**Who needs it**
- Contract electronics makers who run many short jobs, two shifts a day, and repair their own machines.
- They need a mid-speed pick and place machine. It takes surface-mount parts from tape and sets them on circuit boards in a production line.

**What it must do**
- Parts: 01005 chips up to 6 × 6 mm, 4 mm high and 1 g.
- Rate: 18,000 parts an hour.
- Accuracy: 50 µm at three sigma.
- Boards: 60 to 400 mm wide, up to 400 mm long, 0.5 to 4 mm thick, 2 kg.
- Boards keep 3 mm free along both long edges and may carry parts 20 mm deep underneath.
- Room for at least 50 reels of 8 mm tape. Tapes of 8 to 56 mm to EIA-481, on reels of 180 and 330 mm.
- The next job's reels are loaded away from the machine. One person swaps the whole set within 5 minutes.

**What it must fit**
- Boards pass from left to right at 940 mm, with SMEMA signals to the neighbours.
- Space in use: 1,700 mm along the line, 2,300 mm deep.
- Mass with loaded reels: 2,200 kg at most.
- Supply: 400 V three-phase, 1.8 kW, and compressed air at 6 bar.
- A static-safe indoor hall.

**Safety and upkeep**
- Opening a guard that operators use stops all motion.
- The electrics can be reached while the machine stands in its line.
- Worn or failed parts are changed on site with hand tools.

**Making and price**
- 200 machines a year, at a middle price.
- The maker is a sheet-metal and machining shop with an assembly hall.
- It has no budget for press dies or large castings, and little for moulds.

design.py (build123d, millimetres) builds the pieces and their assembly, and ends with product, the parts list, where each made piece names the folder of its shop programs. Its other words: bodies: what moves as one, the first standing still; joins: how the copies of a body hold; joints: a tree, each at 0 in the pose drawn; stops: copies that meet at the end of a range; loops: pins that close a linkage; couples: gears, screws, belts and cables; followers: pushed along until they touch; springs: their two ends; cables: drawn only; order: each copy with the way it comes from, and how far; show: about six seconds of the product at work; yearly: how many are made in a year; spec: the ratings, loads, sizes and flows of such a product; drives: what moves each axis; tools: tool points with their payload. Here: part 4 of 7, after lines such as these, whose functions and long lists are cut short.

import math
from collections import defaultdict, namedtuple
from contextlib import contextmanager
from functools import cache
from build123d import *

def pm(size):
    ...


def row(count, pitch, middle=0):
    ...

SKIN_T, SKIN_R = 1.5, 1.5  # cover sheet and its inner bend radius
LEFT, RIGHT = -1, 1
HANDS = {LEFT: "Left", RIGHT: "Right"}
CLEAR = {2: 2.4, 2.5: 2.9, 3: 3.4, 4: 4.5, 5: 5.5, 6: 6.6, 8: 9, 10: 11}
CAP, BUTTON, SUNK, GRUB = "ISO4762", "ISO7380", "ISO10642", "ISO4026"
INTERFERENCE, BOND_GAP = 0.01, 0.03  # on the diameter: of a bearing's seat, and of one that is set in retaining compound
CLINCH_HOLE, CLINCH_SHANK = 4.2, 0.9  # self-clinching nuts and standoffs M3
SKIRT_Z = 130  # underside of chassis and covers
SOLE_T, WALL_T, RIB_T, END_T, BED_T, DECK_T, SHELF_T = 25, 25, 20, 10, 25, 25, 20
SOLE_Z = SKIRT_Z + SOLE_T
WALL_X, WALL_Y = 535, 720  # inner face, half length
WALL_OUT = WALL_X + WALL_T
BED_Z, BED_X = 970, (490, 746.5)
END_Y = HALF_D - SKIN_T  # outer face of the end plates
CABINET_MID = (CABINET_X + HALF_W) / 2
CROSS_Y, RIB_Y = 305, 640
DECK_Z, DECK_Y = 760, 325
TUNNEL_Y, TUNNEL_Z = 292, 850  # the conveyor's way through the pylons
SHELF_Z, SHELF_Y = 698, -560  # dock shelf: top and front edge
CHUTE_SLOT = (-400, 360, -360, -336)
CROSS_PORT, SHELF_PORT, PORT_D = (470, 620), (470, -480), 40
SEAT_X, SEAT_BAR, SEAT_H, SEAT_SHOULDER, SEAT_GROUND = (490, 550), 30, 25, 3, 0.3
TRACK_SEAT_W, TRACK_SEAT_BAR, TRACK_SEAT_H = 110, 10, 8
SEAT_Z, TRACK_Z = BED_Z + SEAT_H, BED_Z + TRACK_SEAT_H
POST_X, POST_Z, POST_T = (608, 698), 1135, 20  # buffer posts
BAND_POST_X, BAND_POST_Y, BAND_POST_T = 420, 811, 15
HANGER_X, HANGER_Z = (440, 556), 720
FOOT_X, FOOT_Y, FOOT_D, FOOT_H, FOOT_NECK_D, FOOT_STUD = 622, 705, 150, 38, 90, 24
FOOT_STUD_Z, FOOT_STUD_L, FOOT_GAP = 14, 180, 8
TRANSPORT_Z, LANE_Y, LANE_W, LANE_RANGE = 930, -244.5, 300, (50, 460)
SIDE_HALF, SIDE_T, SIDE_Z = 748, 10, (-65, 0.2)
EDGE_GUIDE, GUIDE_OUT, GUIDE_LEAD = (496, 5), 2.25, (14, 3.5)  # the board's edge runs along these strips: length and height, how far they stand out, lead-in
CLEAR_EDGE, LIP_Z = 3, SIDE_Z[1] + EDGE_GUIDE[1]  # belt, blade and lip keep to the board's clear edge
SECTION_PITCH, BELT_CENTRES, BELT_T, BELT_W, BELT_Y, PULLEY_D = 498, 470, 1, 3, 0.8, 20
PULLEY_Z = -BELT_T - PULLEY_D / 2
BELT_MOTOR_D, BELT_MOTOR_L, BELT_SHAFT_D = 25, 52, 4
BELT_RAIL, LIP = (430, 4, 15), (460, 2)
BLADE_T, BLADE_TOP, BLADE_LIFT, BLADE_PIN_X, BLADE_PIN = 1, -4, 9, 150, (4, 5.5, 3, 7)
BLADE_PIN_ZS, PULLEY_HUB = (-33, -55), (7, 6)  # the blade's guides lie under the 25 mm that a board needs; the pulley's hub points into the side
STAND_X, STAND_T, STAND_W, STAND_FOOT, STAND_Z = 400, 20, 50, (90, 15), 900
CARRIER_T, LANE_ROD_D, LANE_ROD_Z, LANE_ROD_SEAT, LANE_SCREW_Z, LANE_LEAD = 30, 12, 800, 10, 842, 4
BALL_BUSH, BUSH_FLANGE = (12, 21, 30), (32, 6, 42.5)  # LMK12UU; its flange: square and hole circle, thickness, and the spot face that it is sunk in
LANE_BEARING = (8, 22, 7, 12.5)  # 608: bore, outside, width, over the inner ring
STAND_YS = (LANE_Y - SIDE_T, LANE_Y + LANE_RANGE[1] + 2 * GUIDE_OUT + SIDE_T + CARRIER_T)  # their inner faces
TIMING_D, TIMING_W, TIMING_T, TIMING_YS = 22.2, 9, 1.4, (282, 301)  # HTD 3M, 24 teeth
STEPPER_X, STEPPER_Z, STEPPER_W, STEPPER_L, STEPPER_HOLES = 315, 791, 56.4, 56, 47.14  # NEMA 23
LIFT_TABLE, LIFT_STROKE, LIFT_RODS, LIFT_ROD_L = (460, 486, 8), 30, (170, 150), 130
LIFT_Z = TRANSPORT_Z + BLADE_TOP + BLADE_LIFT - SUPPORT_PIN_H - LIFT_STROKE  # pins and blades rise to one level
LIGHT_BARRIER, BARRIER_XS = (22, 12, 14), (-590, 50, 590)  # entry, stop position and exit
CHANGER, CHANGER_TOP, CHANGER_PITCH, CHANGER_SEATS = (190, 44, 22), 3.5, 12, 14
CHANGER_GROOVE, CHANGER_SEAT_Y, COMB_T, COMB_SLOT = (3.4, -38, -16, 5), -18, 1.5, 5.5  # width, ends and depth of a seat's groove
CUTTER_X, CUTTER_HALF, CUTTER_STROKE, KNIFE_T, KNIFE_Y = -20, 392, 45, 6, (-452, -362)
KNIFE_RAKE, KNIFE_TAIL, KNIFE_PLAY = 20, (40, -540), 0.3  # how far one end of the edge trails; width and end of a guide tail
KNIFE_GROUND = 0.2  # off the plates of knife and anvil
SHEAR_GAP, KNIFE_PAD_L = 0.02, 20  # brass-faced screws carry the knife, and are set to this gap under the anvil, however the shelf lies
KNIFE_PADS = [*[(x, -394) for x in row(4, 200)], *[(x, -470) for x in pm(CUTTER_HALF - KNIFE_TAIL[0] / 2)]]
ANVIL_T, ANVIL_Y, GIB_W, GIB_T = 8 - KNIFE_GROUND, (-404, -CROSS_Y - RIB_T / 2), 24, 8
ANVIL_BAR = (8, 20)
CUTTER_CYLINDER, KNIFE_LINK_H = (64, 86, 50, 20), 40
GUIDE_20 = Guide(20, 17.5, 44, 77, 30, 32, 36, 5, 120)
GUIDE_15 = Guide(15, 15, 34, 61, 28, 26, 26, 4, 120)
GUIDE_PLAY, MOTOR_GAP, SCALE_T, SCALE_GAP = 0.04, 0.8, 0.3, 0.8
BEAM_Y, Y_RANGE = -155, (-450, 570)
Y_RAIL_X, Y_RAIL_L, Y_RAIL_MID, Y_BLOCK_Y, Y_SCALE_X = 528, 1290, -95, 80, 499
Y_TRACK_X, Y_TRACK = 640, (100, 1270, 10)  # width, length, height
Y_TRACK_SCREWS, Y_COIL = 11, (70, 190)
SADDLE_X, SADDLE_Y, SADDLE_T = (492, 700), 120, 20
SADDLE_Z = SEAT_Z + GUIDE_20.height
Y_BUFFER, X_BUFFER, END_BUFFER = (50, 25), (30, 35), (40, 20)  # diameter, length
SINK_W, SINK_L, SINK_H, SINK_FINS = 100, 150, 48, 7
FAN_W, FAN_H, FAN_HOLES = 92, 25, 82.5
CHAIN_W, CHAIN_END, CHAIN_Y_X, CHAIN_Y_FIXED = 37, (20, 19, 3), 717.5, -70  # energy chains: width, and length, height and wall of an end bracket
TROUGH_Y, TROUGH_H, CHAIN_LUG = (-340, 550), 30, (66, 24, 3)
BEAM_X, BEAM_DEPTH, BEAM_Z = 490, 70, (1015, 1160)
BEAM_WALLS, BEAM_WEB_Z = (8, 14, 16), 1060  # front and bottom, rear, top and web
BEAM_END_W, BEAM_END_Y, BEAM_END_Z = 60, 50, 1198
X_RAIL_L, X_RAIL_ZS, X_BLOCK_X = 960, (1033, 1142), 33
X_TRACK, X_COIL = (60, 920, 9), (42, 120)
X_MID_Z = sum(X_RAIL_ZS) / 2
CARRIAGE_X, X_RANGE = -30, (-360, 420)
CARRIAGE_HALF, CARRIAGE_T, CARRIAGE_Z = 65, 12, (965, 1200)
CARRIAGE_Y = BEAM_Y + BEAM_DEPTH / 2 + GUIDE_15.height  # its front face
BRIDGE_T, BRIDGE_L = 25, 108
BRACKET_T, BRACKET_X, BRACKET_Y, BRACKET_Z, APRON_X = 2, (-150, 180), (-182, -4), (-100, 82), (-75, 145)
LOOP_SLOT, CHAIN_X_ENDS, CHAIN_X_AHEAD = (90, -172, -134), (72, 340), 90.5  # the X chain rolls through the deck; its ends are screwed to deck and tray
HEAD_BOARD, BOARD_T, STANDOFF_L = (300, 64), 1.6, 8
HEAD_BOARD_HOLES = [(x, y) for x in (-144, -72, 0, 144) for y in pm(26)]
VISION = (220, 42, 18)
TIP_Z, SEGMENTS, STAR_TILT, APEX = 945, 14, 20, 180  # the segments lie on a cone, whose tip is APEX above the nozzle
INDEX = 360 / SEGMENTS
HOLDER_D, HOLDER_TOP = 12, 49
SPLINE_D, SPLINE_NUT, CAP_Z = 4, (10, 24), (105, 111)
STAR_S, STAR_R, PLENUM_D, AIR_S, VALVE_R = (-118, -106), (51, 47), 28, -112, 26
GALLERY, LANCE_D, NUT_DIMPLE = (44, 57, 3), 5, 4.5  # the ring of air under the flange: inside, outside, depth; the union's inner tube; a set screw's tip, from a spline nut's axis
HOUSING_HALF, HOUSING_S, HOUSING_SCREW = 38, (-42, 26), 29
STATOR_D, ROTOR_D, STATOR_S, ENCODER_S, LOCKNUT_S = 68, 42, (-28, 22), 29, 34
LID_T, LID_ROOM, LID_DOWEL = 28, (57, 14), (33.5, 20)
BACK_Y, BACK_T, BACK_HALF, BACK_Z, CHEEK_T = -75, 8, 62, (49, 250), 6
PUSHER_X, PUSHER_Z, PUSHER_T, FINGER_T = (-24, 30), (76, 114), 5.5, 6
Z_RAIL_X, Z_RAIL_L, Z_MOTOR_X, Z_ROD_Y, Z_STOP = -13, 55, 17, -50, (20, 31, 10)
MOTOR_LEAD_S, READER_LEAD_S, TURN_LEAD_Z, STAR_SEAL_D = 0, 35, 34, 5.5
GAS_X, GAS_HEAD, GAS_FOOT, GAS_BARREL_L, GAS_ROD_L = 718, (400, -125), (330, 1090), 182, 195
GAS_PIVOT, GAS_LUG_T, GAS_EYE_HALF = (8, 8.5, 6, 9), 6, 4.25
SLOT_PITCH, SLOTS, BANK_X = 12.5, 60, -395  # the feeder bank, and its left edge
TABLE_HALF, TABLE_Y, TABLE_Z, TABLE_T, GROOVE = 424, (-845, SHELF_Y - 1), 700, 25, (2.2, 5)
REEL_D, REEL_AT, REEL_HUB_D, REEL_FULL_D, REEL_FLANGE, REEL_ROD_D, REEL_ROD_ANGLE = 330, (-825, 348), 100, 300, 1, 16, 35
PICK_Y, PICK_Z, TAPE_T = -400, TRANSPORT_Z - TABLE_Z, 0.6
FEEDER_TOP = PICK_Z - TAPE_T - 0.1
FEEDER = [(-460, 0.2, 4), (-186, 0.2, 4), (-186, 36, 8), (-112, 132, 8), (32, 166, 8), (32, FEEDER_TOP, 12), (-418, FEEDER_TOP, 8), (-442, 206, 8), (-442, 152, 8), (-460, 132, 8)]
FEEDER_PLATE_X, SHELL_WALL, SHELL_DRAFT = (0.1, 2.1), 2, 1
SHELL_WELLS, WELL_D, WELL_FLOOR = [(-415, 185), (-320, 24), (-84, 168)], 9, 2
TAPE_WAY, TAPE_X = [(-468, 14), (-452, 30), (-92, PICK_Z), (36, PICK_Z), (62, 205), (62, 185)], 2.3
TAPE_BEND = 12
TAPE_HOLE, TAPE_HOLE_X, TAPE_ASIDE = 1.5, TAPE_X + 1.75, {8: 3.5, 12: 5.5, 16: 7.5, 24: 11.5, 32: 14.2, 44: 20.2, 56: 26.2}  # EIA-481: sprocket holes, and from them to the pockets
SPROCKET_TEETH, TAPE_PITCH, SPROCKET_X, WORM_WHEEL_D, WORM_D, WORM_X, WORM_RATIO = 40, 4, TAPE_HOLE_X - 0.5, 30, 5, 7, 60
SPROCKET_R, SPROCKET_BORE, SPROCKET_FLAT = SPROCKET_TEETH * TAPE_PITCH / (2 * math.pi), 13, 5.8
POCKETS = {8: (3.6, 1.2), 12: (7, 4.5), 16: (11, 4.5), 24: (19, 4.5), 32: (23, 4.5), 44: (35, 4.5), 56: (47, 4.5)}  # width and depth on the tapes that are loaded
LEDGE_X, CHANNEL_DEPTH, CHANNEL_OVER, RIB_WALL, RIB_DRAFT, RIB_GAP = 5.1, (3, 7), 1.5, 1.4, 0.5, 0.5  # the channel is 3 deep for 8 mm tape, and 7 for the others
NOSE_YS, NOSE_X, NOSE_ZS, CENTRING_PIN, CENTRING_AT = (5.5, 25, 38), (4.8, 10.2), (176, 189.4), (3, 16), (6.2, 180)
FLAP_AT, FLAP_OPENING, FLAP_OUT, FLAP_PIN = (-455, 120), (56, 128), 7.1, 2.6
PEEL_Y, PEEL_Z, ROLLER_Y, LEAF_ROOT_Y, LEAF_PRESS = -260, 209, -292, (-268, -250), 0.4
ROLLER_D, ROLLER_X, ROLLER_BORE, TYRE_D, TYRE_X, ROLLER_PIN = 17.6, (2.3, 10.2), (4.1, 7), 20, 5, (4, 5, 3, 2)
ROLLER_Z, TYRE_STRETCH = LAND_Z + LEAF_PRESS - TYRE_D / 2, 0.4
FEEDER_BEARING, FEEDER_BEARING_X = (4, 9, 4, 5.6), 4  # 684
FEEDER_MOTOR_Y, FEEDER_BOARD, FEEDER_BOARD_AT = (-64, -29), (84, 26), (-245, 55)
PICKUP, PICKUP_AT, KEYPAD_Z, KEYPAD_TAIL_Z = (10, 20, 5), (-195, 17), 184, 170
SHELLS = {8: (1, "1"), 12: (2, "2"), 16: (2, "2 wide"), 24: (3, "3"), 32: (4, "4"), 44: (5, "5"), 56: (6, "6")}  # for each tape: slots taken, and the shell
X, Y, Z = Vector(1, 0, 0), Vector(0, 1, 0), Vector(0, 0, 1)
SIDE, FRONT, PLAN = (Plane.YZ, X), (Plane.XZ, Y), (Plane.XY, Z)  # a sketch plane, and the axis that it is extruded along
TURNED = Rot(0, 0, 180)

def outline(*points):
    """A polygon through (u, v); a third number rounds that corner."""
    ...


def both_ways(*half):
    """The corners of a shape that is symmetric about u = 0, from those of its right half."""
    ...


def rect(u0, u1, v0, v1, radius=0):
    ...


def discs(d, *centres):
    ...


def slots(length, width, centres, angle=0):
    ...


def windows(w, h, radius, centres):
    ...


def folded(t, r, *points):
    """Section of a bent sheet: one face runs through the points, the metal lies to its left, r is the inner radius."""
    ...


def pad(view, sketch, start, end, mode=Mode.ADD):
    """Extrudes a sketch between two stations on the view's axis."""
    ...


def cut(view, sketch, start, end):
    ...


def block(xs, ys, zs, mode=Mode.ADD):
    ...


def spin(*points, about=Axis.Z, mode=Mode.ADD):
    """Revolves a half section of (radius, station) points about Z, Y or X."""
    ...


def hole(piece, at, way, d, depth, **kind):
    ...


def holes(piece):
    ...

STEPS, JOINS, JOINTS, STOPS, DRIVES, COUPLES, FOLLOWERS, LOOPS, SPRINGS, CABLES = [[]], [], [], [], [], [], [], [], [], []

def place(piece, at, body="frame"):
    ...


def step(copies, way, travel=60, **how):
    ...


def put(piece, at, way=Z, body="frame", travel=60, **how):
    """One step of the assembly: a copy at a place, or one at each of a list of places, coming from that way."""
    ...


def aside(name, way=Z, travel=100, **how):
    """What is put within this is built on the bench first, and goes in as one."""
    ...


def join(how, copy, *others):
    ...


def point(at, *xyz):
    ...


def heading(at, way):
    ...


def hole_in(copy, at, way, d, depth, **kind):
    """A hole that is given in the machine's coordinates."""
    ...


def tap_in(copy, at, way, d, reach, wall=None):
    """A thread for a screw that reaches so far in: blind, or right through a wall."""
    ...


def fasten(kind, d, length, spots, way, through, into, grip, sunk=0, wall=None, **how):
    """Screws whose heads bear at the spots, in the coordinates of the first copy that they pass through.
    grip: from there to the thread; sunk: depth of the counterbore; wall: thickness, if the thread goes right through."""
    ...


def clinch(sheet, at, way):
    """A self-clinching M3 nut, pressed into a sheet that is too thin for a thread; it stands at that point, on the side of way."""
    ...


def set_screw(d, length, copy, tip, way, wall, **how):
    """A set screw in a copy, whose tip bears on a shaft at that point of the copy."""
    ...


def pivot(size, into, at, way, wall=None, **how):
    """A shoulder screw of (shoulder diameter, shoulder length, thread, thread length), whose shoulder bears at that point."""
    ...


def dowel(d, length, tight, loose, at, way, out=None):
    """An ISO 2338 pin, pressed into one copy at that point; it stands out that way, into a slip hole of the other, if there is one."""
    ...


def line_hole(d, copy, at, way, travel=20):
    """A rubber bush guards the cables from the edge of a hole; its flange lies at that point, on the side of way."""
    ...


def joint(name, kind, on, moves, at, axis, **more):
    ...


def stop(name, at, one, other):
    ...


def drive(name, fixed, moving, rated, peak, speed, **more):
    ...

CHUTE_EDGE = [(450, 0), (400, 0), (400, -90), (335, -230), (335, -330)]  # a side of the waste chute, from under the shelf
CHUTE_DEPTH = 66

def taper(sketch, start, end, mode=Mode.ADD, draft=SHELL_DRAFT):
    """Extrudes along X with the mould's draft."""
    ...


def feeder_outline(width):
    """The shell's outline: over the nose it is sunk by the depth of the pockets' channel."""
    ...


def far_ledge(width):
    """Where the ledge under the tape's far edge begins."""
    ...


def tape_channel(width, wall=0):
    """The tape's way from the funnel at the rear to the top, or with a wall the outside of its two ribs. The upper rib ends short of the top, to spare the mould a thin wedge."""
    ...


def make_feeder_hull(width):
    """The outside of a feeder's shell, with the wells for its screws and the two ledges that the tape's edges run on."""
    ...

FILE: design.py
@cache
def make_feeder_shell(width):
    """Covers the drives and is the grip. Two ribs lead the tape from the rear to the top, and a third, which strips the peel roller, shuts the foil bin off."""
    x0, x1, top = FEEDER_PLATE_X[1], SHELLS[width][0] * SLOT_PITCH - 0.1 - SHELL_WALL, FEEDER_TOP
    (y0, z0), (y1, z1) = TAPE_WAY[1:3]
    wall_y, rear = ROLLER_Y - 3, FEEDER[0][0]
    with BuildPart() as room:
        taper(offset(feeder_outline(width), -SHELL_WALL), x0, x1)
        for spot in SHELL_WELLS:
            taper(discs(WELL_D + 2 * SHELL_WALL, spot), x0, x1, Mode.SUBTRACT, -SHELL_DRAFT)
        taper(tape_channel(width, RIB_WALL), x0 + RIB_GAP, x1, Mode.SUBTRACT, -RIB_DRAFT)
        taper(rect(wall_y - RIB_WALL, wall_y, z0 + (wall_y - y0) * (z1 - z0) / (y1 - y0), ROLLER_Z - TYRE_D / 2 - 0.2), x0 + RIB_GAP, x1, Mode.SUBTRACT, -RIB_DRAFT)
    with BuildPart() as shell:
        add(make_feeder_hull(width))
        add(room.part, mode=Mode.SUBTRACT)
        taper(tape_channel(width), x1, x0, Mode.SUBTRACT, -RIB_DRAFT)
        taper(rect(-13, 13, top - 16, top + 4), x0, far_ledge(width), Mode.SUBTRACT)  # under the pick point
        taper(outline(*both_ways((23, top - 16), (23, top - 8), (14.5, top - 2), (14.5, top - 0.8), (20, top + 4))), x0, LEDGE_X + 0.2, Mode.SUBTRACT)  # for the sprocket
        taper(rect(ROLLER_Y - 24, ROLLER_Y + 18, top - 6, top + 4), x0, x1, Mode.SUBTRACT)
        taper(rect(rear - 6, rear + 6, *FLAP_OPENING), x0, x1, Mode.SUBTRACT)
        taper(rect(NOSE_YS[1], NOSE_YS[2], NOSE_ZS[0] - 0.5, NOSE_ZS[1] + 0.5), x0, NOSE_X[1] + 0.2, Mode.SUBTRACT)
        taper(rect(FEEDER[7][0] - 4, FEEDER[7][0] + 6, KEYPAD_TAIL_Z - 3, KEYPAD_TAIL_Z + 3), x0, x0 + 0.6, Mode.SUBTRACT)  # for the keypad's tail
        cut(SIDE, discs(CLEAR[2], *SHELL_WELLS), x0, x0 + WELL_FLOOR)
        cut(SIDE, discs(FLAP_PIN + 0.4, FLAP_AT), x1, x1 + SHELL_WALL)
    return shell.part


@cache
def make_sprocket():
    root, tip = SPROCKET_R - 0.5, SPROCKET_R + 0.9
    turn = 360 / SPROCKET_TEETH
    with BuildPart() as sprocket:
        pad(SIDE, outline(*[polar(r, k * turn + a) for k in range(SPROCKET_TEETH) for r, a in ((root, -1.25), (tip, -0.6), (tip, 0.6), (root, 1.25))]), 0, 1)
        cut(SIDE, discs(SPROCKET_BORE) & rect(-root, root, -root, SPROCKET_FLAT), 0, 1)
    return sprocket.part


@cache
def make_sprocket_axle():
    x0, x1, r = FEEDER_PLATE_X[1], FEEDER_BEARING_X, FEEDER_BEARING[0] / 2
    with BuildPart() as axle:
        spin((0, x0), (2.75, x0), (2.75, x1), (r, x1), (r, x1 + 4.2), (r - 0.3, x1 + 4.5), (0, x1 + 4.5), about=Axis.X)
        holes("Sprocket axle")
    return axle.part


@cache
def make_worm_wheel():
    r, x = (FEEDER_BEARING[1] - INTERFERENCE) / 2, FEEDER_BEARING_X
    hub = SPROCKET_BORE / 2 - BOND_GAP
    with BuildPart() as wheel:
        spin((r, SPROCKET_X), (hub, SPROCKET_X), (hub, SPROCKET_X + 1), (9, SPROCKET_X + 1), (9, WORM_X - 2), (WORM_WHEEL_D / 2, WORM_X - 2), (WORM_WHEEL_D / 2, WORM_X + 2),
             (r - 0.6, WORM_X + 2), (r - 0.6, x + FEEDER_BEARING[2]), (r, x + FEEDER_BEARING[2]), about=Axis.X)
        block((SPROCKET_X, SPROCKET_X + 1), pm(hub), (SPROCKET_FLAT - BOND_GAP, hub), Mode.SUBTRACT)
    return wheel.part


@cache
def make_feeder_motor():
    y0, y1 = FEEDER_MOTOR_Y
    with BuildPart() as motor:
        pad(FRONT, rect(FEEDER_PLATE_X[1], WORM_X + 3.2, -8, 8, 1.5), y0, y1)
        cut(FRONT, discs(2.06, (WORM_X, 0)), y1 - 3, y1)
        cut(FRONT, discs(4, (WORM_X, 0)), y1 - 12, y1 - 3)
        holes("Feeder motor")
    return motor.part


@cache
def make_feeder_motor_shaft():
    y = FEEDER_MOTOR_Y[1]
    with BuildPart() as shaft:
        spin((0, y - 11.95), (1.9, y - 11.95), (1.9, y - 3.05), (1, y - 3.05), (1, 10.7), (0.7, 11), (0, 11), about=Axis.Y)
    return shaft.part


@cache
def make_feeder_board():
    with BuildPart() as board:
        pad(PLAN, windows(*FEEDER_BOARD, 2, [(0, 0)]), 0, BOARD_T)
    return board.part


@cache
def make_reel(width):
    x0, x1 = TAPE_X - 0.2, TAPE_X + width + 0.2
    with BuildPart() as reel:
        spin((6.6, x0 - REEL_FLANGE), (REEL_D / 2, x0 - REEL_FLANGE), (REEL_D / 2, x0), (REEL_HUB_D / 2, x0), (REEL_HUB_D / 2, x1), (REEL_D / 2, x1), (REEL_D / 2, x1 + REEL_FLANGE),
             (6.6, x1 + REEL_FLANGE), about=Axis.X)
    return reel.part


@cache
def make_tape(width):
    """The coil, and the strand from it to the tape duct."""
    centre, entry = Vector(REEL_AT[0] - PICK_Y, REEL_AT[1] - TABLE_Z), Vector(*TAPE_WAY[0])
    bearing = math.degrees(math.atan2((entry - centre).Y, (entry - centre).X) + math.acos((REEL_FULL_D / 2 - 1) / (entry - centre).length))
    leaves = centre + Vector(*polar(REEL_FULL_D / 2 - 1, bearing))
    way, (across, deep), middle = [*TAPE_WAY[::-1], (leaves.X, leaves.Y)], POCKETS[width], TAPE_HOLE_X + TAPE_ASIDE[width]
    rise = Vector(0, (entry - leaves).X, (entry - leaves).Y)
    with BuildPart() as tape:
        pad(SIDE, discs(REEL_FULL_D, centre), TAPE_X, TAPE_X + width)
        pad(SIDE, folded(TAPE_T, TAPE_BEND, *way), TAPE_X, TAPE_X + width)
        pad(SIDE, folded(TAPE_T + deep, TAPE_BEND - deep, *way), middle - across / 2, middle + across / 2)
        cut(SIDE, discs(REEL_HUB_D, centre), TAPE_X, TAPE_X + width)
        cut(PLAN, slots(21, TAPE_HOLE, [(TAPE_HOLE_X, 0)], 90), PICK_Z - 1, PICK_Z)
        if width >= 24:
            strand, pitch = Plane((middle, leaves.X, leaves.Y), x_dir=X, z_dir=X.cross(rise)), width / 2
            extrude(strand * windows(across - 2, pitch - 4, 0, [(0, k * pitch) for k in range(2, int(rise.length / pitch) - 1)]), amount=-deep, mode=Mode.SUBTRACT)
    return tape.part


@cache
def make_rivet():
    grip = 2 * SKIN_T
    with BuildPart() as rivet:
        spin((0, -grip - 2), (2.6, -grip - 1.6), (3.2, -grip), (2, -grip), (2, 0), (3.5, 0), (2.6, 1.7), (0, 2.4))
    return rivet.part


# ---- Assembly, step by step. All screws that move with an axis or carry one are set in medium threadlocker.


def handed(side, x, y, z):
    """The place of a piece that is drawn for the right side, and turned round for the left."""
    return Pos(side * x, y, z) * (TURNED if side == LEFT else Rot())


# Chassis: MIG fillet welds, then a stress relief. Its four seats are milled and ground in one set-up, and seats, beds and deck get their threads, after that.
belly = put("Belly plate", Pos(0, 0, SKIRT_Z))
sole, wall, bed, seat, track_seat, dock_rail, ribs, end_plate, hanger, band_post, buffer_post, spring_boss, ridge_post = ({} for _ in range(13))
for side, hand in HANDS.items():
    sole[side] = put("Sole", handed(side, CABINET_MID, 0, SKIRT_Z))
    wall[side] = put(f"{hand} wall", Pos(side * WALL_X, 0, 0))
    join("weld", sole[side], belly, wall[side])
cross_walls = put("Cross wall", [Pos(0, y, 0) for y in pm(CROSS_Y)])
deck = put("Deck", Pos(0, 0, DECK_Z), travel=250)
shelf = put("Dock shelf", Pos(0, 0, SHELF_Z), -Y, travel=450)
for cross_wall in cross_walls:
    join("weld", cross_wall, belly, deck, *wall.values())
join("weld", deck, *wall.values())
join("weld", shelf, cross_walls[0], *wall.values())
for side, hand in HANDS.items():
    for y in (*pm(CROSS_Y), *pm(RIB_Y)):
        ribs[side, y] = put("Pylon rib", handed(side, WALL_OUT, y, 0))
    join("weld", put("Tunnel floor", handed(side, WALL_OUT, 0, TUNNEL_Z), travel=100), wall[side], *[ribs[side, y] for y in pm(CROSS_Y)])
    dock_rail[side] = put(f"{hand} dock rail", Pos(), -Z)
    join("weld", dock_rail[side], shelf)
    end_plate[side, -1] = put(f"{hand} end plate", Pos(side * CABINET_MID, -END_Y, 0), -Y)
    end_plate[side, 1] = put("Rear end plate", Pos(side * CABINET_MID, END_Y, 0) * TURNED, Y)
    bed[side] = put(f"{hand} bed", Pos(side * WALL_X, 0, BED_Z))
    hanger[side] = put(f"{hand} hanger", Pos(side * HANGER_X[0], -END_Y, 0), -Y)
    seat[side] = put(f"{hand} rail seat", Pos(side * sum(SEAT_X) / 2, Y_RAIL_MID, SEAT_Z))
    track_seat[side] = put("Track seat", Pos(side * Y_TRACK_X, Y_RAIL_MID, TRACK_Z))
    ridge_post[side] = put("Ridge post", handed(side, BED_X[1], 0, 0))
    join("weld", bed[side], wall[side], hanger[side], seat[side], track_seat[side], ridge_post[side])
    for y in (*pm(CROSS_Y), *pm(RIB_Y)):
        join("weld", ribs[side, y], sole[side], wall[side], bed[side])
    for end, reach in zip((-1, 1), Y_RANGE):
        face_y = BEAM_Y + reach + end * (SADDLE_Y + Y_BUFFER[1])
        buffer_post[side, end] = put("Buffer post", Pos(side * sum(POST_X) / 2, face_y, BED_Z) * (TURNED if end > 0 else Rot()))
        band_post[side, end] = put("Band post", handed(side, BAND_POST_X, end * (BAND_POST_Y + BAND_POST_T / 2), BED_Z))
        spring_post = put("Spring post", handed(side, BED_X[1], end * GAS_FOOT[0], 0))
        spring_boss[side, end] = put("Spring boss", Plane((side * (GAS_X + GAS_EYE_HALF), end * GAS_FOOT[0], GAS_FOOT[1]), z_dir=X * side).location, X * -side)
        join("weld", spring_post, spring_boss[side, end])
        join("weld", end_plate[side, end], sole[side], bed[side])
        join("weld", bed[side], buffer_post[side, end], band_post[side, end], spring_post)

for x in pm(CROSS_PORT[0]):
    line_hole(PORT_D, cross_walls[0], Vector(x, -CROSS_Y - RIB_T / 2, CROSS_PORT[1]), -Y, 25)
line_hole(PORT_D, shelf, Vector(*SHELF_PORT, SHELF_Z), Z, 25)

# Feet
hole("Foot dish", (0, 0, FOOT_H), -Z, FOOT_STUD, FOOT_H + 10, thread=FOOT_H + 4)
hole("Foot nut", (0, 0, 0), Z, FOOT_STUD, SKIRT_Z, thread=SKIRT_Z - FOOT_H)
for angle in range(45, 360, 90):
    hole("Foot nut", (*polar(FOOT_NECK_D / 2, angle), 25), (*polar(-1, angle), 0), 8, 12)
for side in HANDS:
    spots = [Vector(side * FOOT_X, y, 0) for y in pm(FOOT_Y)]
    for spot in spots:
        hole_in(sole[side], spot + Z * SKIRT_Z, Z, FOOT_STUD + 2, SOLE_T)
    studs = put("Foot stud", [Pos(spot + Z * (FOOT_STUD_Z + FOOT_STUD_L)) for spot in spots], -Z, travel=70)
    put("Foot nut", [Pos(spot + Z * (FOOT_H + FOOT_GAP)) for spot in spots], -Z, travel=130)
    put("Foot locknut", [Pos(spot + Z * SOLE_Z) for spot in spots], path=[Z * 45, X * side * 200])
    for stud, dish in zip(studs, put("Foot dish", [Pos(spot) for spot in spots], -Z)):
        join("glue", stud, dish)  # strong threadlocker


# Lift table: a cylinder under the deck, and four rods in ball bushes
LIFT_OUT = LIFT_Z - LIFT_TABLE[2] - DECK_Z + DECK_T
under_deck = Pos(0, 0, DECK_Z - DECK_T)
lift_cylinder, lift_piston = step([place("Lift cylinder", under_deck), place("Lift piston", under_deck, "lift")], None, path=[[0, 0, -182], [0, 500, 0]])
hole_in(deck, Vector(0, 0, DECK_Z), -Z, 20, DECK_T)
fasten(CAP, 5, 35, [(x, y, 0) for x in pm(14) for y in pm(14)], -Z, deck, lift_cylinder, DECK_T)

def screw_bush(bush, holder, sunk=4.2):
    """Four screws through the flange of a ball bush."""
    fasten(CAP, 4, 12, [(*polar(BUSH_FLANGE[0] / 2, a), BALL_BUSH[2] - sunk) for a in range(45, 360, 90)], -Z, bush, holder, BUSH_FLANGE[1] - sunk, sunk)


rod_spots = [Vector(x, y, 0) for x in pm(LIFT_RODS[0]) for y in pm(LIFT_RODS[1])]
for spot in rod_spots:
    hole_in(deck, spot + Z * DECK_Z, -Z, BALL_BUSH[1], DECK_T, reamed=True)
for bush in put("Ball bush", [Pos(spot + Z * (DECK_Z - BALL_BUSH[2] + BUSH_FLANGE[1])) for spot in rod_spots]):
    screw_bush(bush, deck)
with aside("lift table", Z, 150):
    lift_table = put("Lift table", Pos(0, 0, LIFT_Z), body="lift")
    for spot in rod_spots:
        rod = put("Lift rod", Pos(spot + Z * (LIFT_Z - LIFT_TABLE[2])), -Z, "lift")
        fasten(SUNK, 6, 16, [spot], -Z, lift_table, rod, LIFT_TABLE[2])
fasten(SUNK, 6, 16, [(0, 0, 0)], -Z, lift_table, lift_piston, LIFT_TABLE[2])
joint("lift", "slide", "frame", "lift", (0, 0, DECK_Z), Z, range=(0, LIFT_STROKE))
drive("lift", lift_cylinder, lift_piston, 200, 245, 100)
for end in (0, LIFT_STROKE):
    stop("lift", end, lift_piston, lift_cylinder)

# Width drive: two ball screws, turned together by a stepper. It finds its zero against the sleeves, without limit switches
MOVING_Y = LANE_Y + LANE_W + 2 * GUIDE_OUT
TIMING_SHORT = math.hypot(STAND_X - STEPPER_X, LANE_SCREW_Z - STEPPER_Z)
ALONG_Y = Rot(-90, 0, 0)
hole("Lane stand", (0, 0, LANE_ROD_Z - DECK_Z), -Y, LANE_ROD_D, LANE_ROD_SEAT, reamed=True)
hole("Lane stand", (0, -STAND_T, LANE_SCREW_Z - DECK_Z), Y, LANE_BEARING[1] - 4, STAND_T)
hole("Lane carrier", (0, 0, LANE_ROD_Z - DECK_Z), Y, BALL_BUSH[1], CARRIER_T, reamed=True)
hole("Lane carrier", (0, 0, LANE_SCREW_Z - DECK_Z), Y, 20, CARRIER_T, reamed=True)
stands, carriers, lane_screws, lane_pulleys = {}, {}, {}, {}
for side, hand in HANDS.items():
    x, screw_body = side * STAND_X, f"{hand.lower()} screw"
    with aside(f"{hand.lower()} width unit", Z, 200):
        carriers[side] = carrier = put("Lane carrier", Pos(x, MOVING_Y + SIDE_T, DECK_Z), body="lane")
        screw_bush(put("Ball bush", carrier.at * Pos(0, 0, LANE_ROD_Z - DECK_Z) * ALONG_Y, Y, "lane"), carrier)
        nut, lane_screws[side] = step([place("Lane nut", carrier.at * Pos(0, 0, LANE_SCREW_Z - DECK_Z), "lane"), place("Lane screw", Pos(x, STAND_YS[0], LANE_SCREW_Z), screw_body)], -Y, 300)
        fasten(CAP, 4, 16, [(v, -6, 0) for v in pm(15)], Y, nut, carrier, 6)
        rod = put("Lane rod", Pos(x, STAND_YS[0] - LANE_ROD_SEAT + 1, LANE_ROD_Z), -Y, travel=250)
        lane_stop = put("Lane stop", Pos(x, STAND_YS[0], LANE_ROD_Z), -Y, travel=100)
        for end, y in zip((-1, 1), STAND_YS):
            with aside(f"{hand.lower()} stand {end}", Y * end, 70):
                stands[side, end] = stand = put("Lane stand", Pos(x, y, DECK_Z) * (TURNED if end > 0 else Rot()))
                at = stand.at * Pos(0, -LANE_BEARING[2], LANE_SCREW_Z - DECK_Z) * ALONG_Y
                inner, outer = step([place("Lane bearing inner", at, screw_body), place("Lane bearing outer", at)], Y * -end, 10)
            join("press", stand, outer)
            join("press", inner, lane_screws[side])
        join("glue", rod, stands[side, -1])
        set_screw(3, 6, lane_stop, (0, 35, LANE_ROD_D / 2 - 0.01), -Z, 6.5)
    for end in (-1, 1):
        fasten(CAP, 6, 25, [(v, -STAND_T / 2, STAND_FOOT[1]) for v in pm(STAND_FOOT[0] / 2 - 7)], -Z, stands[side, end], deck, STAND_FOOT[1])
    joint(screw_body, "hinge", "frame", screw_body, (x, STAND_YS[0], LANE_SCREW_Z), Y)


def timing_pulley(x, y, z, body):
    pulley = put("Timing pulley", Pos(x, y, z), Y, body)
    set_screw(3, 4, pulley, (0, 14.5, 4), -Z, 4)
    return pulley


for side, hand in HANDS.items():
    lane_pulleys[side] = timing_pulley(side * STAND_X, TIMING_YS[0], LANE_SCREW_Z, f"{hand.lower()} screw")
long_belt = put("Long timing belt", Pos(-STAND_X, TIMING_YS[0] + 1, LANE_SCREW_Z), in_place="wound")
with aside("stepper", Y):
    stepper_at = Pos(STEPPER_X, TIMING_YS[1] - 5, STEPPER_Z)
    stepper_bracket = put("Stepper bracket", Pos(STEPPER_X, TIMING_YS[1] - 5, DECK_Z))
    stepper, stepper_shaft = step([place("Stepper", stepper_at), place("Stepper shaft", stepper_at, "stepper")], -Y)
    fasten(CAP, 4, 10, [(x, 3, STEPPER_Z - DECK_Z + z) for x in pm(STEPPER_HOLES / 2) for z in pm(STEPPER_HOLES / 2) if z > 0], -Y, stepper_bracket, stepper, 3)
fasten(CAP, 5, 12, [(x, 19, 3) for x in pm(32)], -Z, stepper_bracket, deck, 3)
driven_pulley = timing_pulley(STAND_X, TIMING_YS[1], LANE_SCREW_Z, "right screw")
stepper_pulley = timing_pulley(STEPPER_X, TIMING_YS[1], STEPPER_Z, "stepper")
slope = math.degrees(math.atan2(LANE_SCREW_Z - STEPPER_Z, STAND_X - STEPPER_X))
short_belt = put("Short timing belt", Pos(STEPPER_X, TIMING_YS[1] + 1, STEPPER_Z) * Rot(0, -slope, 0), in_place="wound")
belt_guard = put("Belt guard", Pos(), travel=130)
fasten(BUTTON, 4, 10, [(x, DECK_Y + SKIN_T, DECK_Z - DECK_T / 2) for x in row(4, 230)], -Y, belt_guard, deck, SKIN_T)
joint("stepper", "hinge", "frame", "stepper", stepper_at.position, Y)
joint("width", "slide", "frame", "lane", (0, MOVING_Y, LANE_ROD_Z), Y, range=[w - LANE_W for w in LANE_RANGE])
COUPLES.append({"follows": "right screw", "drive": "width", "ratio": -360 / LANE_LEAD, "between": [lane_screws[RIGHT].name, nut.name], "unit": True})
COUPLES.append({"follows": "left screw", "drive": "right screw", "between": [lane_pulleys[LEFT].name, lane_pulleys[RIGHT].name], "belt": long_belt.name})
COUPLES.append({"follows": "stepper", "drive": "right screw", "between": [stepper_pulley.name, driven_pulley.name], "belt": short_belt.name})
stop("width", LANE_RANGE[0] - LANE_W, carriers[RIGHT], lane_stop)
stop("width", LANE_RANGE[1] - LANE_W, carriers[RIGHT], stands[RIGHT, 1])
drive("width", stepper, stepper_shaft, 700, 1400, 20)

# The two sides are alike: each has three belts with their own motors, and a clamp in the middle
hole("Belt pulley", (0, -PULLEY_HUB[1], 0), Y, BELT_SHAFT_D, 12, reamed=True)
conveyor_sides, belt_motors, light_barriers = {}, {}, []
for name, body, at, holders in (("front", "frame", Pos(0, LANE_Y, TRANSPORT_Z), {s: stands[s, -1] for s in HANDS}), ("rear", "lane", Pos(0, MOVING_Y, TRANSPORT_Z) * TURNED, carriers)):
    inward = heading(at, Y)
    with aside(f"{name} side", None, path=[inward * 18, X * 1600]):
        conveyor_sides[name] = plate = put("Conveyor side", at, body=body)
        for k, middle in enumerate(row(3, SECTION_PITCH)):
            motor_x, idler_x = (middle + v for v in (pm(BELT_CENTRES / 2) if k == 2 else pm(-BELT_CENTRES / 2)))
            driver, idler = f"{name} belt {k + 1}", f"{name} idler {k + 1}"
            motor_at, idler_at = at * Pos(motor_x, -SIDE_T, PULLEY_Z), at * Pos(idler_x, 0, PULLEY_Z)
            motor, motor_shaft = step([place("Belt motor", motor_at, body), place("Belt motor shaft", motor_at, driver)], -inward, 30)
            belt_motors[name, k] = motor
            hole("Conveyor side", (motor_x, 0, PULLEY_Z), -Y, PULLEY_HUB[0] + 1, SIDE_T)
            fasten(SUNK, 3, 16, [(motor_x + v, 0, PULLEY_Z) for v in pm(8.5)], -Y, plate, motor, SIDE_T)
            pulley = put("Belt pulley", at * Pos(motor_x, 0, PULLEY_Z), inward, driver, 15)
            set_screw(2, 8, pulley, (0, BELT_Y + BELT_W / 2, 1.5), -Z, PULLEY_D / 2 - 1.5)
            tap_in(plate, idler_at.position, -inward, 4, 7, SIDE_T)
            _, wheel = step([place("Idler stud", idler_at, body), place("Idler wheel", idler_at, idler)], inward, 10)
            rail = put("Belt rail", at * Pos(middle, 0, 0), inward, body)
            belt = put("Edge belt", at * Pos(middle - BELT_CENTRES / 2, BELT_Y, PULLEY_Z), body=body, in_place="wound")
            fasten(SUNK, 3, 12, [(x, BELT_RAIL[1], PULLEY_Z + 2) for x in pm(BLADE_PIN_X)], -Y, rail, plate, BELT_RAIL[1], wall=SIDE_T)
            guide = put("Clamp guide" if k == 1 else "Edge guide", at * Pos(middle, 0, SIDE_Z[1]), body=body)
            if k == 1:
                pin_spots = [point(at, x, 0, z) for x in pm(BLADE_PIN_X) for z in BLADE_PIN_ZS]
                put("Blade spacer", [Plane(spot, z_dir=inward).location for spot in pin_spots], inward, body, 10)
                blade = put("Clamp blade", at * Pos(0, GUIDE_OUT + CLEAR_EDGE - BLADE_T, 0), inward, f"{name} clamp")
                pin, *_ = [pivot(BLADE_PIN, plate, spot, -inward, SIDE_T) for spot in pin_spots]
                lip = put("Clamp lip", at * Pos(0, 0, LIP_Z), body=body)
                fasten(BUTTON, 3, 12, [(x, -SIDE_T / 2, LIP[1]) for x in row(4, 130)], -Z, [lip, guide], plate, LIP[1] + EDGE_GUIDE[1])
            else:
                fasten(SUNK, 3, 12, [(x, -SIDE_T / 2, EDGE_GUIDE[1]) for x in row(3, 210)], -Z, guide, plate, EDGE_GUIDE[1])
            joint(driver, "hinge", body, driver, motor_at.position, Y)
            joint(idler, "hinge", body, idler, idler_at.position, Y)
            drive(driver, motor, motor_shaft, 0.3, 0.6, 2580)
            COUPLES.append({"follows": idler, "drive": driver, "between": [wheel.name, pulley.name], "belt": belt.name})
    for holder in holders.values():
        x = point(at.inverse() * holder.at, 0, 0, 0).X
        fasten(CAP, 5, 16, [(x + v, -5.5, -46) for v in pm(14)], -Y, plate, holder, SIDE_T - 5.5, 5.5)
    joint(f"{name} clamp", "slide", body, f"{name} clamp", blade.at.position, Z, range=(0, BLADE_LIFT))
    FOLLOWERS.append({"joint": f"{name} clamp", "between": [blade.name, lift_table.name], "toward": -1})
    for end in (0, BLADE_LIFT):
        stop(f"{name} clamp", end, blade, pin)
join("magnet", lift_table, *put("Support pin", [Pos(x, LANE_Y + GUIDE_OUT + LANE_RANGE[0] / 2, LIFT_Z) for x in row(3, 100)], body="lift"))
front_side = conveyor_sides["front"]
for x in BARRIER_XS:
    barrier = put("Light barrier", front_side.at * Plane((x, 0, -40), x_dir=X, z_dir=Y).location, Y, travel=15)
    fasten(CAP, 3, 20, [(v, 0, LIGHT_BARRIER[2]) for v in pm(7)], -Z, barrier, front_side, LIGHT_BARRIER[2], wall=SIDE_T)
    light_barriers.append(barrier)
changer = put("Nozzle changer", front_side.at * Pos(-110, -SIDE_T, CHANGER_TOP), -Y, travel=20)
fasten(CAP, 4, 50, [(x, -CHANGER[1], -CHANGER[2] + 4.5) for x in pm(CHANGER[0] / 2 - 6)], Y, changer, front_side, CHANGER[1], wall=SIDE_T)
changer_spacer, comb = put("Changer spacer", changer.at), put("Changer comb", changer.at * Pos(0, 0, COMB_T))
fasten(BUTTON, 3, 8, [(x, -6, COMB_T) for x in row(3, 72)], -Z, [comb, changer_spacer], changer, 2 * COMB_T)
reject_box = put("Reject box", front_side.at * Pos(90, -SIDE_T, -42), -Y, travel=20)
fasten(BUTTON, 3, 8, [(x, -1, 12) for x in pm(30)], Y, reject_box, front_side, 1, wall=SIDE_T)

# Tape cutter, duct and waste chute
on_shelf = Pos(CUTTER_X, 0, SHELF_Z)
KNIFE_UP = GIB_T - KNIFE_T + KNIFE_GROUND - SHEAR_GAP
for spot in KNIFE_PADS:
    tap_in(shelf, point(on_shelf, *spot, -SHELF_T), Z, 10, SHELF_T, SHELF_T)
put("Knife pad", [on_shelf * Pos(*spot, KNIFE_UP - SHEAR_GAP / 2) for spot in KNIFE_PADS], -Z, travel=25)
knife = put("Knife", on_shelf * Pos(0, 0, KNIFE_UP), body="knife")
gibs = put("Knife gib", [on_shelf * Pos(x, 0, 0) for x in pm(CUTTER_HALF + GIB_W / 2)], -Y)
anvil = put("Anvil", on_shelf * Pos(0, 0, GIB_T), -Y)
anvil_bar = put("Anvil bar", anvil.at * Pos(0, ANVIL_Y[1], ANVIL_T), -Y)
fasten(SUNK, 6, 20, [(x, -ANVIL_BAR[0], ANVIL_BAR[1] / 2) for x in row(5, 180)], Y, anvil_bar, cross_walls[0], ANVIL_BAR[0], wall=RIB_T)
for gib, x in zip(gibs, pm(CUTTER_HALF + GIB_W / 2)):
    fasten(CAP, 6, 25, [(x, y, ANVIL_T) for y in (ANVIL_Y[0] + 12, ANVIL_Y[1] - 28)], -Z, [anvil, gib], shelf, ANVIL_T + GIB_T, wall=SHELF_T)
    fasten(CAP, 6, 20, [(0, KNIFE_TAIL[1] + 30, GIB_T)], -Z, gib, shelf, GIB_T, wall=SHELF_T)
link = put("Knife link", knife.at * Pos(0, KNIFE_Y[0], KNIFE_T - KNIFE_GROUND), body="knife")
fasten(CAP, 5, 45, [(x, 8, KNIFE_LINK_H) for x in pm(20)], -Z, link, knife, KNIFE_LINK_H, wall=KNIFE_T)
CUTTER_OUT = 14
cutter_at = on_shelf * Pos(0, KNIFE_Y[0] - CUTTER_OUT, CUTTER_CYLINDER[0] / 2) * ALONG_Y
cutter_cylinder, cutter_piston = step([place("Cutter cylinder", cutter_at), place("Cutter piston", cutter_at, "knife")], Z)
fasten(CAP, 6, 30, [(CUTTER_X + x, KNIFE_Y[0] - CUTTER_OUT - y, -SHELF_T) for x in pm(25) for y in (8, CUTTER_CYLINDER[1] - 8)], Z, shelf, cutter_cylinder, SHELF_T)
fasten(CAP, 8, 30, [point(link.at.inverse() * cutter_at, 0, 0, CUTTER_OUT + 16)], -Y, link, cutter_piston, 16)
joint("cutter", "slide", "frame", "knife", knife.at.position + Y * KNIFE_Y[1], Y, range=(0, CUTTER_STROKE))
drive("cutter", cutter_cylinder, cutter_piston, 780, 980, 150)
for end in (0, CUTTER_STROKE):
    stop("cutter", end, cutter_piston, cutter_cylinder)
with aside("tape duct"):
    duct = put("Tape duct", Pos(CUTTER_X, -DECK_Y, 0))
    join("weld", duct, *[put(piece, duct.at, -Y) for piece in ("Tape deflector", "Duct ramp")])
fasten(BUTTON, 4, 10, [(x, -1, DECK_Z - DECK_T / 2) for x in row(4, 230)], Y, duct, deck, 1)
cutter_guard = put("Cutter guard", anvil.at * Pos(0, CHUTE_SLOT[2], ANVIL_T), travel=20)
fasten(BUTTON, 4, 8, [(x, -20, SKIN_T) for x in row(4, 240)], -Z, cutter_guard, anvil, SKIN_T, wall=ANVIL_T)
with aside("waste chute", path=[Z * -80, Y * -300]):
    chute_at = Pos(0, -CROSS_Y - RIB_T / 2 - CHUTE_DEPTH / 2 - 1, SHELF_Z - SHELF_T)
    chute_cheeks = put("Chute cheek", [chute_at, chute_at * TURNED])
    join("weld", put("Chute front", chute_at * Pos(0, -CHUTE_DEPTH / 2, 0), -Y), *chute_cheeks)
for cheek in chute_cheeks:
    fasten(BUTTON, 5, 12, [(CHUTE_EDGE[0][0] - 12, y, -SKIN_T) for y in pm(18)], Z, cheek, shelf, SKIN_T)

# Troughs of the Y chains
for side in HANDS:
    trough = put("Chain trough", handed(side, CHAIN_Y_X, sum(TROUGH_Y) / 2, BED_Z), path=[Z * 40, X * -side * 100, Z * 400])
    fasten(BUTTON, 3, 8, [(0, y, SKIN_T) for y in pm((TROUGH_Y[1] - TROUGH_Y[0]) / 2 - 10)], -Z, trough, bed[side], SKIN_T)
    chain_end = put("Chain end", Pos(side * CHAIN_Y_X, CHAIN_Y_FIXED, BED_Z + SKIN_T), travel=25)
    fasten(SUNK, 3, 12, [(x, 0, CHAIN_END[2]) for x in pm(9)], -Z, [chain_end, trough], bed[side], CHAIN_END[2] + SKIN_T)


def lay_rail(name, g, at, length, base, blocks, rider, wall=None):
    """Screws a rail down, and runs its blocks on from the end."""
    rail = put(f"{name} rail", at, heading(at, Z), base.body)
    sunk = g.screw + 0.5
    spots = [(0, y, g.rail_h - sunk) for y in row(int((length - 10) // g.pitch) + 1, g.pitch)]
    fasten(CAP, g.screw, {5: 20, 4: 16, 3: 8}[g.screw], spots, -Z, rail, base, g.rail_h - sunk, sunk, wall)
    return rail, [put(f"{name} block", at * Pos(0, y, 0), heading(at, Y), rider, length / 2 - y + g.block_l) for y in blocks]


def block_spots(g, rider, plate, up):
    """The four screw seats over a rail block, in the coordinates of the plate that lies on it."""
    return [point(plate.at.inverse() * rider.at, x, y, g.height + up) for x in pm(g.across / 2) for y in pm(g.along / 2)]


def lay_track(piece, at, size, base, count, screw, length, wall=None):
    w, long, h = size
    track = put(piece, at, heading(at, Z), base.body)
    fasten(BUTTON, screw, length, [(x, y, h / 2) for x in pm(w / 2 - 6) for y in row(count, (long - 70) / (count - 1))], -Z, track, base, h / 2, wall=wall)
    return track


def x_chain_end(sheet, x, z, t):
    """An end bracket of the X chain, on a sheet whose top lies at that height."""
    at = Pos(x, BEAM_Y - CHAIN_X_AHEAD, z) * Rot(0, 0, 90)
    nuts = [clinch(sheet, point(at, u, 0, -t), -Z) for u in pm(9)]
    chain_end = put("Chain end", at, body=sheet.body, travel=25)
    for u, nut in zip(pm(9), nuts):
        fasten(SUNK, 3, 8, [(u, 0, CHAIN_END[2])], -Z, chain_end, nut, CHAIN_END[2] + t)


def screw_in_buffer(piece, into, at, way, wall=None):
    tap_in(into, at, -way, 8, 12, wall)
    return put(piece, Plane(at, z_dir=way).location, way, into.body, 14)


# Y axis
y_blocks, y_track, y_buffer, y_coil, saddle, beam_end, x_buffer, y_fan, y_reader = ({} for _ in range(9))
for side in HANDS:
    _, y_blocks[side] = lay_rail("Y", GUIDE_20, Pos(side * Y_RAIL_X, Y_RAIL_MID, SEAT_Z), Y_RAIL_L, seat[side], [BEAM_Y - Y_RAIL_MID + y for y in pm(Y_BLOCK_Y)], "beam")
    join("glue", put("Y scale", Pos(side * Y_SCALE_X, Y_RAIL_MID, SEAT_Z)), seat[side])
    y_track[side] = lay_track("Y magnet track", Pos(side * Y_TRACK_X, Y_RAIL_MID, TRACK_Z), Y_TRACK, track_seat[side], Y_TRACK_SCREWS, 5, 12, TRACK_SEAT_H)
    for end in (-1, 1):
        post = buffer_post[side, end]
        y_buffer[side, end] = screw_in_buffer("Y buffer", post, point(post.at, 0, 0, SADDLE_Z + SADDLE_T / 2 - BED_Z), Y * -end, POST_T)

# The beam is built on the bench, and lowered on to the four Y blocks
Y_COIL_H = SADDLE_Z - TRACK_Z - Y_TRACK[2] - MOTOR_GAP
X_COIL_H = GUIDE_15.height - X_TRACK[2] - MOTOR_GAP
Y_READER = (12, 36, GUIDE_20.height - SCALE_T - SCALE_GAP)
X_READER = (36, 14, CARRIAGE_Z[1] - BRIDGE_T - BEAM_Z[1] - SCALE_T - SCALE_GAP)


def on_beam(x, z):
    """A place on the beam's rear face, for what runs along X."""
    return Plane((x, BEAM_Y + BEAM_DEPTH / 2, z), x_dir=Z, z_dir=Y).location


with aside("gantry", Z, 400):
    beam = put("Beam", Pos(0, BEAM_Y, X_MID_Z), body="beam")
    for x in row(3, 420):  # the lower rail is pushed against these, and the upper one is set by the carriage
        dowel(3, 10, beam, None, on_beam(x, X_RAIL_ZS[0] - GUIDE_15.rail_w / 2 - 1.5).position, Y, 2.5)
    x_blocks = [b for z in X_RAIL_ZS for b in lay_rail("X", GUIDE_15, on_beam(0, z), X_RAIL_L, beam, [CARRIAGE_X + x for x in pm(X_BLOCK_X)], "carriage")[1]]
    x_track = lay_track("X magnet track", on_beam(0, X_MID_Z), X_TRACK, beam, 6, 4, 10)
    join("glue", put("X scale", Pos(0, BEAM_Y, BEAM_Z[1]) * Rot(0, 0, 90), body="beam"), beam)
    tray = put("Cable tray", Pos(0, BEAM_Y - BEAM_DEPTH / 2, BEAM_Z[0]), -Z, "beam")
    fasten(BUTTON, 4, 8, [(x, 20, -SKIN_T) for x in row(4, 300)], Z, tray, beam, SKIN_T, wall=BEAM_WALLS[0])
    x_chain_end(tray, CHAIN_X_ENDS[1], BEAM_Z[0], SKIN_T)
    for side in HANDS:
        with aside(f"{HANDS[side].lower()} beam end", X * side):
            saddle[side] = plate = put("Saddle", handed(side, Y_RAIL_X, BEAM_Y, SADDLE_Z), body="beam")
            pin_spots = [point(plate.at, -6, y, SADDLE_T) for y in pm(36)]
            for spot in pin_spots:
                dowel(6, 20, plate, None, spot, Z)
            beam_end[side] = upright = put("Beam end", handed(side, BEAM_X, BEAM_Y, SADDLE_Z + SADDLE_T), body="beam")
            for spot in pin_spots:
                hole_in(upright, spot, Z, 6.03, 11.5, reamed=True)
            for z in (BEAM_WEB_Z, BEAM_Z[1] - BEAM_WALLS[2] / 2):
                dowel(6, 20, upright, beam, Vector(side * BEAM_X, BEAM_Y, z), X * -side)
            fasten(CAP, 8, 25, [(x, y, 9) for x in (-22, 10) for y in pm(36)], Z, plate, upright, SADDLE_T - 9, 9)
            over = Y_TRACK_X - Y_RAIL_X
            y_coil[side] = put("Y coil", plate.at * Pos(over, 0, -Y_COIL_H), -Z, "beam")
            fasten(CAP, 6, 20, [(over + x, y, SADDLE_T - 7) for x in pm(22) for y in pm(55)], -Z, plate, y_coil[side], SADDLE_T - 7, 7)
            y_reader[side] = put("Y read head", plate.at * Pos(Y_SCALE_X - Y_RAIL_X, Y_BLOCK_Y, -Y_READER[2]), -Z, "beam")
            fasten(CAP, 3, 20, [(Y_SCALE_X - Y_RAIL_X, Y_BLOCK_Y + y, SADDLE_T - 5) for y in pm(8)], -Z, plate, y_reader[side], SADDLE_T - 5, 5)
            x_buffer[side] = screw_in_buffer("X buffer", upright, Vector(side * BEAM_X, BEAM_Y, CARRIAGE_Z[1] - 17), X * -side)
            for end in (-1, 1):
                screw_in_buffer("End buffer", upright, point(upright.at, 20, end * BEAM_END_Y, 72), heading(upright.at, Y * end))
        ties = [(BEAM_END_W - 15, y, z - SADDLE_Z - SADDLE_T) for y in pm(17) for z in (BEAM_WEB_Z, BEAM_Z[1] - BEAM_WALLS[2] / 2)]
        fasten(CAP, 8, 60, ties, -X, upright, beam, BEAM_END_W - 15, 15)
        sink = put("Heat sink", plate.at * Pos(over + 5, 0, SADDLE_T), body="beam")
        fasten(CAP, 4, 55, [(x, y, SINK_H) for x, y in zip(pm(SINK_W / 2 - 7), pm(SINK_L / 2 - 10))], -Z, sink, plate, SINK_H)
        y_fan[side] = put("Fan", sink.at * Pos(0, 0, SINK_H), body="beam")
        fasten(CAP, 4, 35, [(v, v, FAN_H) for v in pm(FAN_HOLES / 2)], -Z, y_fan[side], sink, FAN_H)
    with aside("carriage", Y):
        carriage = put("Carriage", Pos(CARRIAGE_X, CARRIAGE_Y, X_MID_Z), Y, "carriage")
        x_coil = put("X coil", on_beam(CARRIAGE_X, X_MID_Z) * Pos(0, 0, X_TRACK[2] + MOTOR_GAP), -Y, "carriage")
        fasten(CAP, 4, 16, [(x, CARRIAGE_T - 5, z) for x in pm(35) for z in pm(12)], -Y, carriage, x_coil, CARRIAGE_T - 5, 5)
        bridge = put("Bridge", Pos(CARRIAGE_X, CARRIAGE_Y, CARRIAGE_Z[1]), -Y, "carriage")
        fasten(CAP, 5, 16, [(x, CARRIAGE_T - 6, CARRIAGE_Z[1] - BRIDGE_T / 2 - X_MID_Z) for x in row(3, 36)], -Y, carriage, bridge, CARRIAGE_T - 6, 6)
        x_reader = put("X read head", Pos(CARRIAGE_X, BEAM_Y, CARRIAGE_Z[1] - BRIDGE_T - X_READER[2]), -Z, "carriage")
        fasten(CAP, 3, 10, [(x, BEAM_Y - CARRIAGE_Y, 5 - BRIDGE_T) for x in pm(10)], -Z, bridge, x_reader, 5)
        board_camera = put("Board camera", Pos(CARRIAGE_X, CARRIAGE_Y, CARRIAGE_Z[0] - 7), -Y, "carriage")
        fasten(CAP, 4, 16, [(x, CARRIAGE_T - 5, CARRIAGE_Z[0] + 20 - X_MID_Z) for x in pm(12)], -Y, carriage, board_camera, CARRIAGE_T - 5, 5)
    for rider in x_blocks:
        fasten(CAP, 4, 12, block_spots(GUIDE_15, rider, carriage, CARRIAGE_T - 5), -Y, carriage, rider, CARRIAGE_T - 5, 5)
for side in HANDS:
    for rider in y_blocks[side]:
        fasten(CAP, 5, 20, block_spots(GUIDE_20, rider, saddle[side], SADDLE_T - 6), -Z, saddle[side], rider, SADDLE_T - 6, 6)

with aside("head bracket"):
    bracket = put("Head bracket", bridge.at, body="carriage")
    x_chain_end(bracket, CHAIN_X_ENDS[0], CARRIAGE_Z[1] + BRACKET_T, BRACKET_T)
    on_upstand = bracket.at * Plane((sum(BRACKET_X) / 2, BRACKET_Y[1], BRACKET_Z[1] - HEAD_BOARD[1] / 2 - 4), x_dir=X, z_dir=-Y).location
    standoffs = put("Standoff", [on_upstand * Pos(*spot, 0) for spot in HEAD_BOARD_HOLES], Y, "carriage")
    head_board = put("Head board", on_upstand * Pos(0, 0, STANDOFF_L), -Y, "carriage")
    for standoff, spot in zip(standoffs, HEAD_BOARD_HOLES):
        hole_in(bracket, standoff.at.position, -Y, CLINCH_HOLE, BRACKET_T)
        join("press", standoff, bracket)
        fasten(BUTTON, 3, 6, [(*spot, BOARD_T)], -Z, head_board, standoff, BOARD_T)
    vision = put("Vision module", bracket.at * Plane((sum(APRON_X) / 2, BRACKET_Y[0], BRACKET_Z[0] + VISION[1] / 2), x_dir=X, z_dir=-Y).location, -Y, "carriage")
    for x in pm(VISION[0] / 2 - 6):
        fasten(BUTTON, 3, 6, [(x, 0, 2)], -Z, vision, clinch(bracket, point(vision.at, x, 0, -BRACKET_T), Y), 2)
for copy, d in ((bridge, 5), (bracket, 8)):  # for the read head's lead
    hole_in(copy, x_reader.at.position + Z * (X_READER[2] + BRIDGE_T + BRACKET_T), -Z, d, BRIDGE_T + BRACKET_T)
line_hole(8, bracket, x_reader.at.position + Z * (X_READER[2] + BRIDGE_T + BRACKET_T), Z, 5)
fasten(BUTTON, 5, 12, [(x, y, BRACKET_T) for x in pm(CARRIAGE_HALF - 9) for y in (-95, -35)], -Z, bracket, bridge, BRACKET_T)
for side in HANDS:
    lug = put("Chain lug", handed(side, CHAIN_Y_X, BEAM_Y + SADDLE_Y - CHAIN_LUG[1] / 2 - 4, SADDLE_Z + SADDLE_T), body="beam")
    fasten(CAP, 4, 10, [(x, 0, CHAIN_LUG[2]) for x in (-41, -27)], -Z, lug, saddle[side], CHAIN_LUG[2])
    chain_end = put("Chain end", lug.at * Pos(0, 0, CHAIN_LUG[2]), body="beam", travel=25)
    fasten(SUNK, 3, 8, [(x, 0, CHAIN_END[2]) for x in pm(9)], -Z, chain_end, lug, CHAIN_END[2], wall=CHAIN_LUG[2])

joint("y", "slide", "frame", "beam", (0, BEAM_Y, SADDLE_Z), Y, range=Y_RANGE)
joint("x", "slide", "beam", "carriage", (CARRIAGE_X, CARRIAGE_Y, X_MID_Z), X, range=X_RANGE)
for end, reach in zip((-1, 1), Y_RANGE):
    stop("y", reach, saddle[RIGHT], y_buffer[RIGHT, end])
for side, reach in zip(HANDS, X_RANGE):
    stop("x", reach, bridge, x_buffer[side])
drive("y", y_track[RIGHT], y_coil[RIGHT], 440, 1000, 2000)
drive("x", x_track, x_coil, 110, 300, 2000)


# Placement head: built and leak-tested on the bench, then pinned and screwed to the carriage
HEAD = Pos(CARRIAGE_X, CARRIAGE_Y + CARRIAGE_T + BACK_T - BACK_Y, TIP_Z)
STAR = HEAD * Pos(0, 0, APEX) * Rot(STAR_TILT, 0, 0)
STAR_UP = heading(STAR, Z)
SEGMENT = [STAR * Rot(0, 0, -k * INDEX) * STAR.inverse() * HEAD for k in range(SEGMENTS)]
ON_BACK = HEAD * Plane((0, BACK_Y, 0), x_dir=-X, z_dir=Y).location  # x to the left, y up
Z_READER, Z_COIL, Z_MAGNET = (9, 16, 16), (28, 58, 6.4), (26, 30, 3)
ENCODER_READER = (20, 9, HOUSING_S[1] + LID_ROOM[1] - ENCODER_S - SCALE_GAP)
SEGMENT_SPRING_L, Z_SPRING_L = CAP_Z[0] - HOLDER_TOP - SPLINE_NUT[1], PUSHER_Z[1] - BACK_Z[0] - Z_STOP[2]

hole("Segment holder", (0, 0, HOLDER_TOP), -Z, SPLINE_D, 13, thread=11)
hole("Segment cap", (0, 0, CAP_Z[1]), -Z, SPLINE_D, 9, thread=7)
hole("Star", (0, 0, STAR_S[0]), Z, STAR_SEAL_D, 3)
hole("Star housing", (0, HOUSING_HALF, MOTOR_LEAD_S), -Y, 8, 6)
hole("Housing lid", (0, 1 - HOUSING_HALF, READER_LEAD_S - HOUSING_S[1]), Y, 5, 10)
hole("Star shaft", (*polar(GALLERY[0] / 2, INDEX), STAR_S[1] - GALLERY[2] / 2), (*polar(-1, INDEX), 0), 2, GALLERY[0] / 2 - 2)
hole("Segment holder", (0, HOLDER_D / 2, TURN_LEAD_Z), -Y, 2, 2)
hole("Z stop", (0, Z_ROD_Y - BACK_Y, Z_STOP[2]), -Z, 4, Z_STOP[2], reamed=True)
hole("Pusher finger", (0, Z_ROD_Y, FINGER_T), -Z, 4.5, FINGER_T)
caps, turn_stators, nozzles = [], [], []
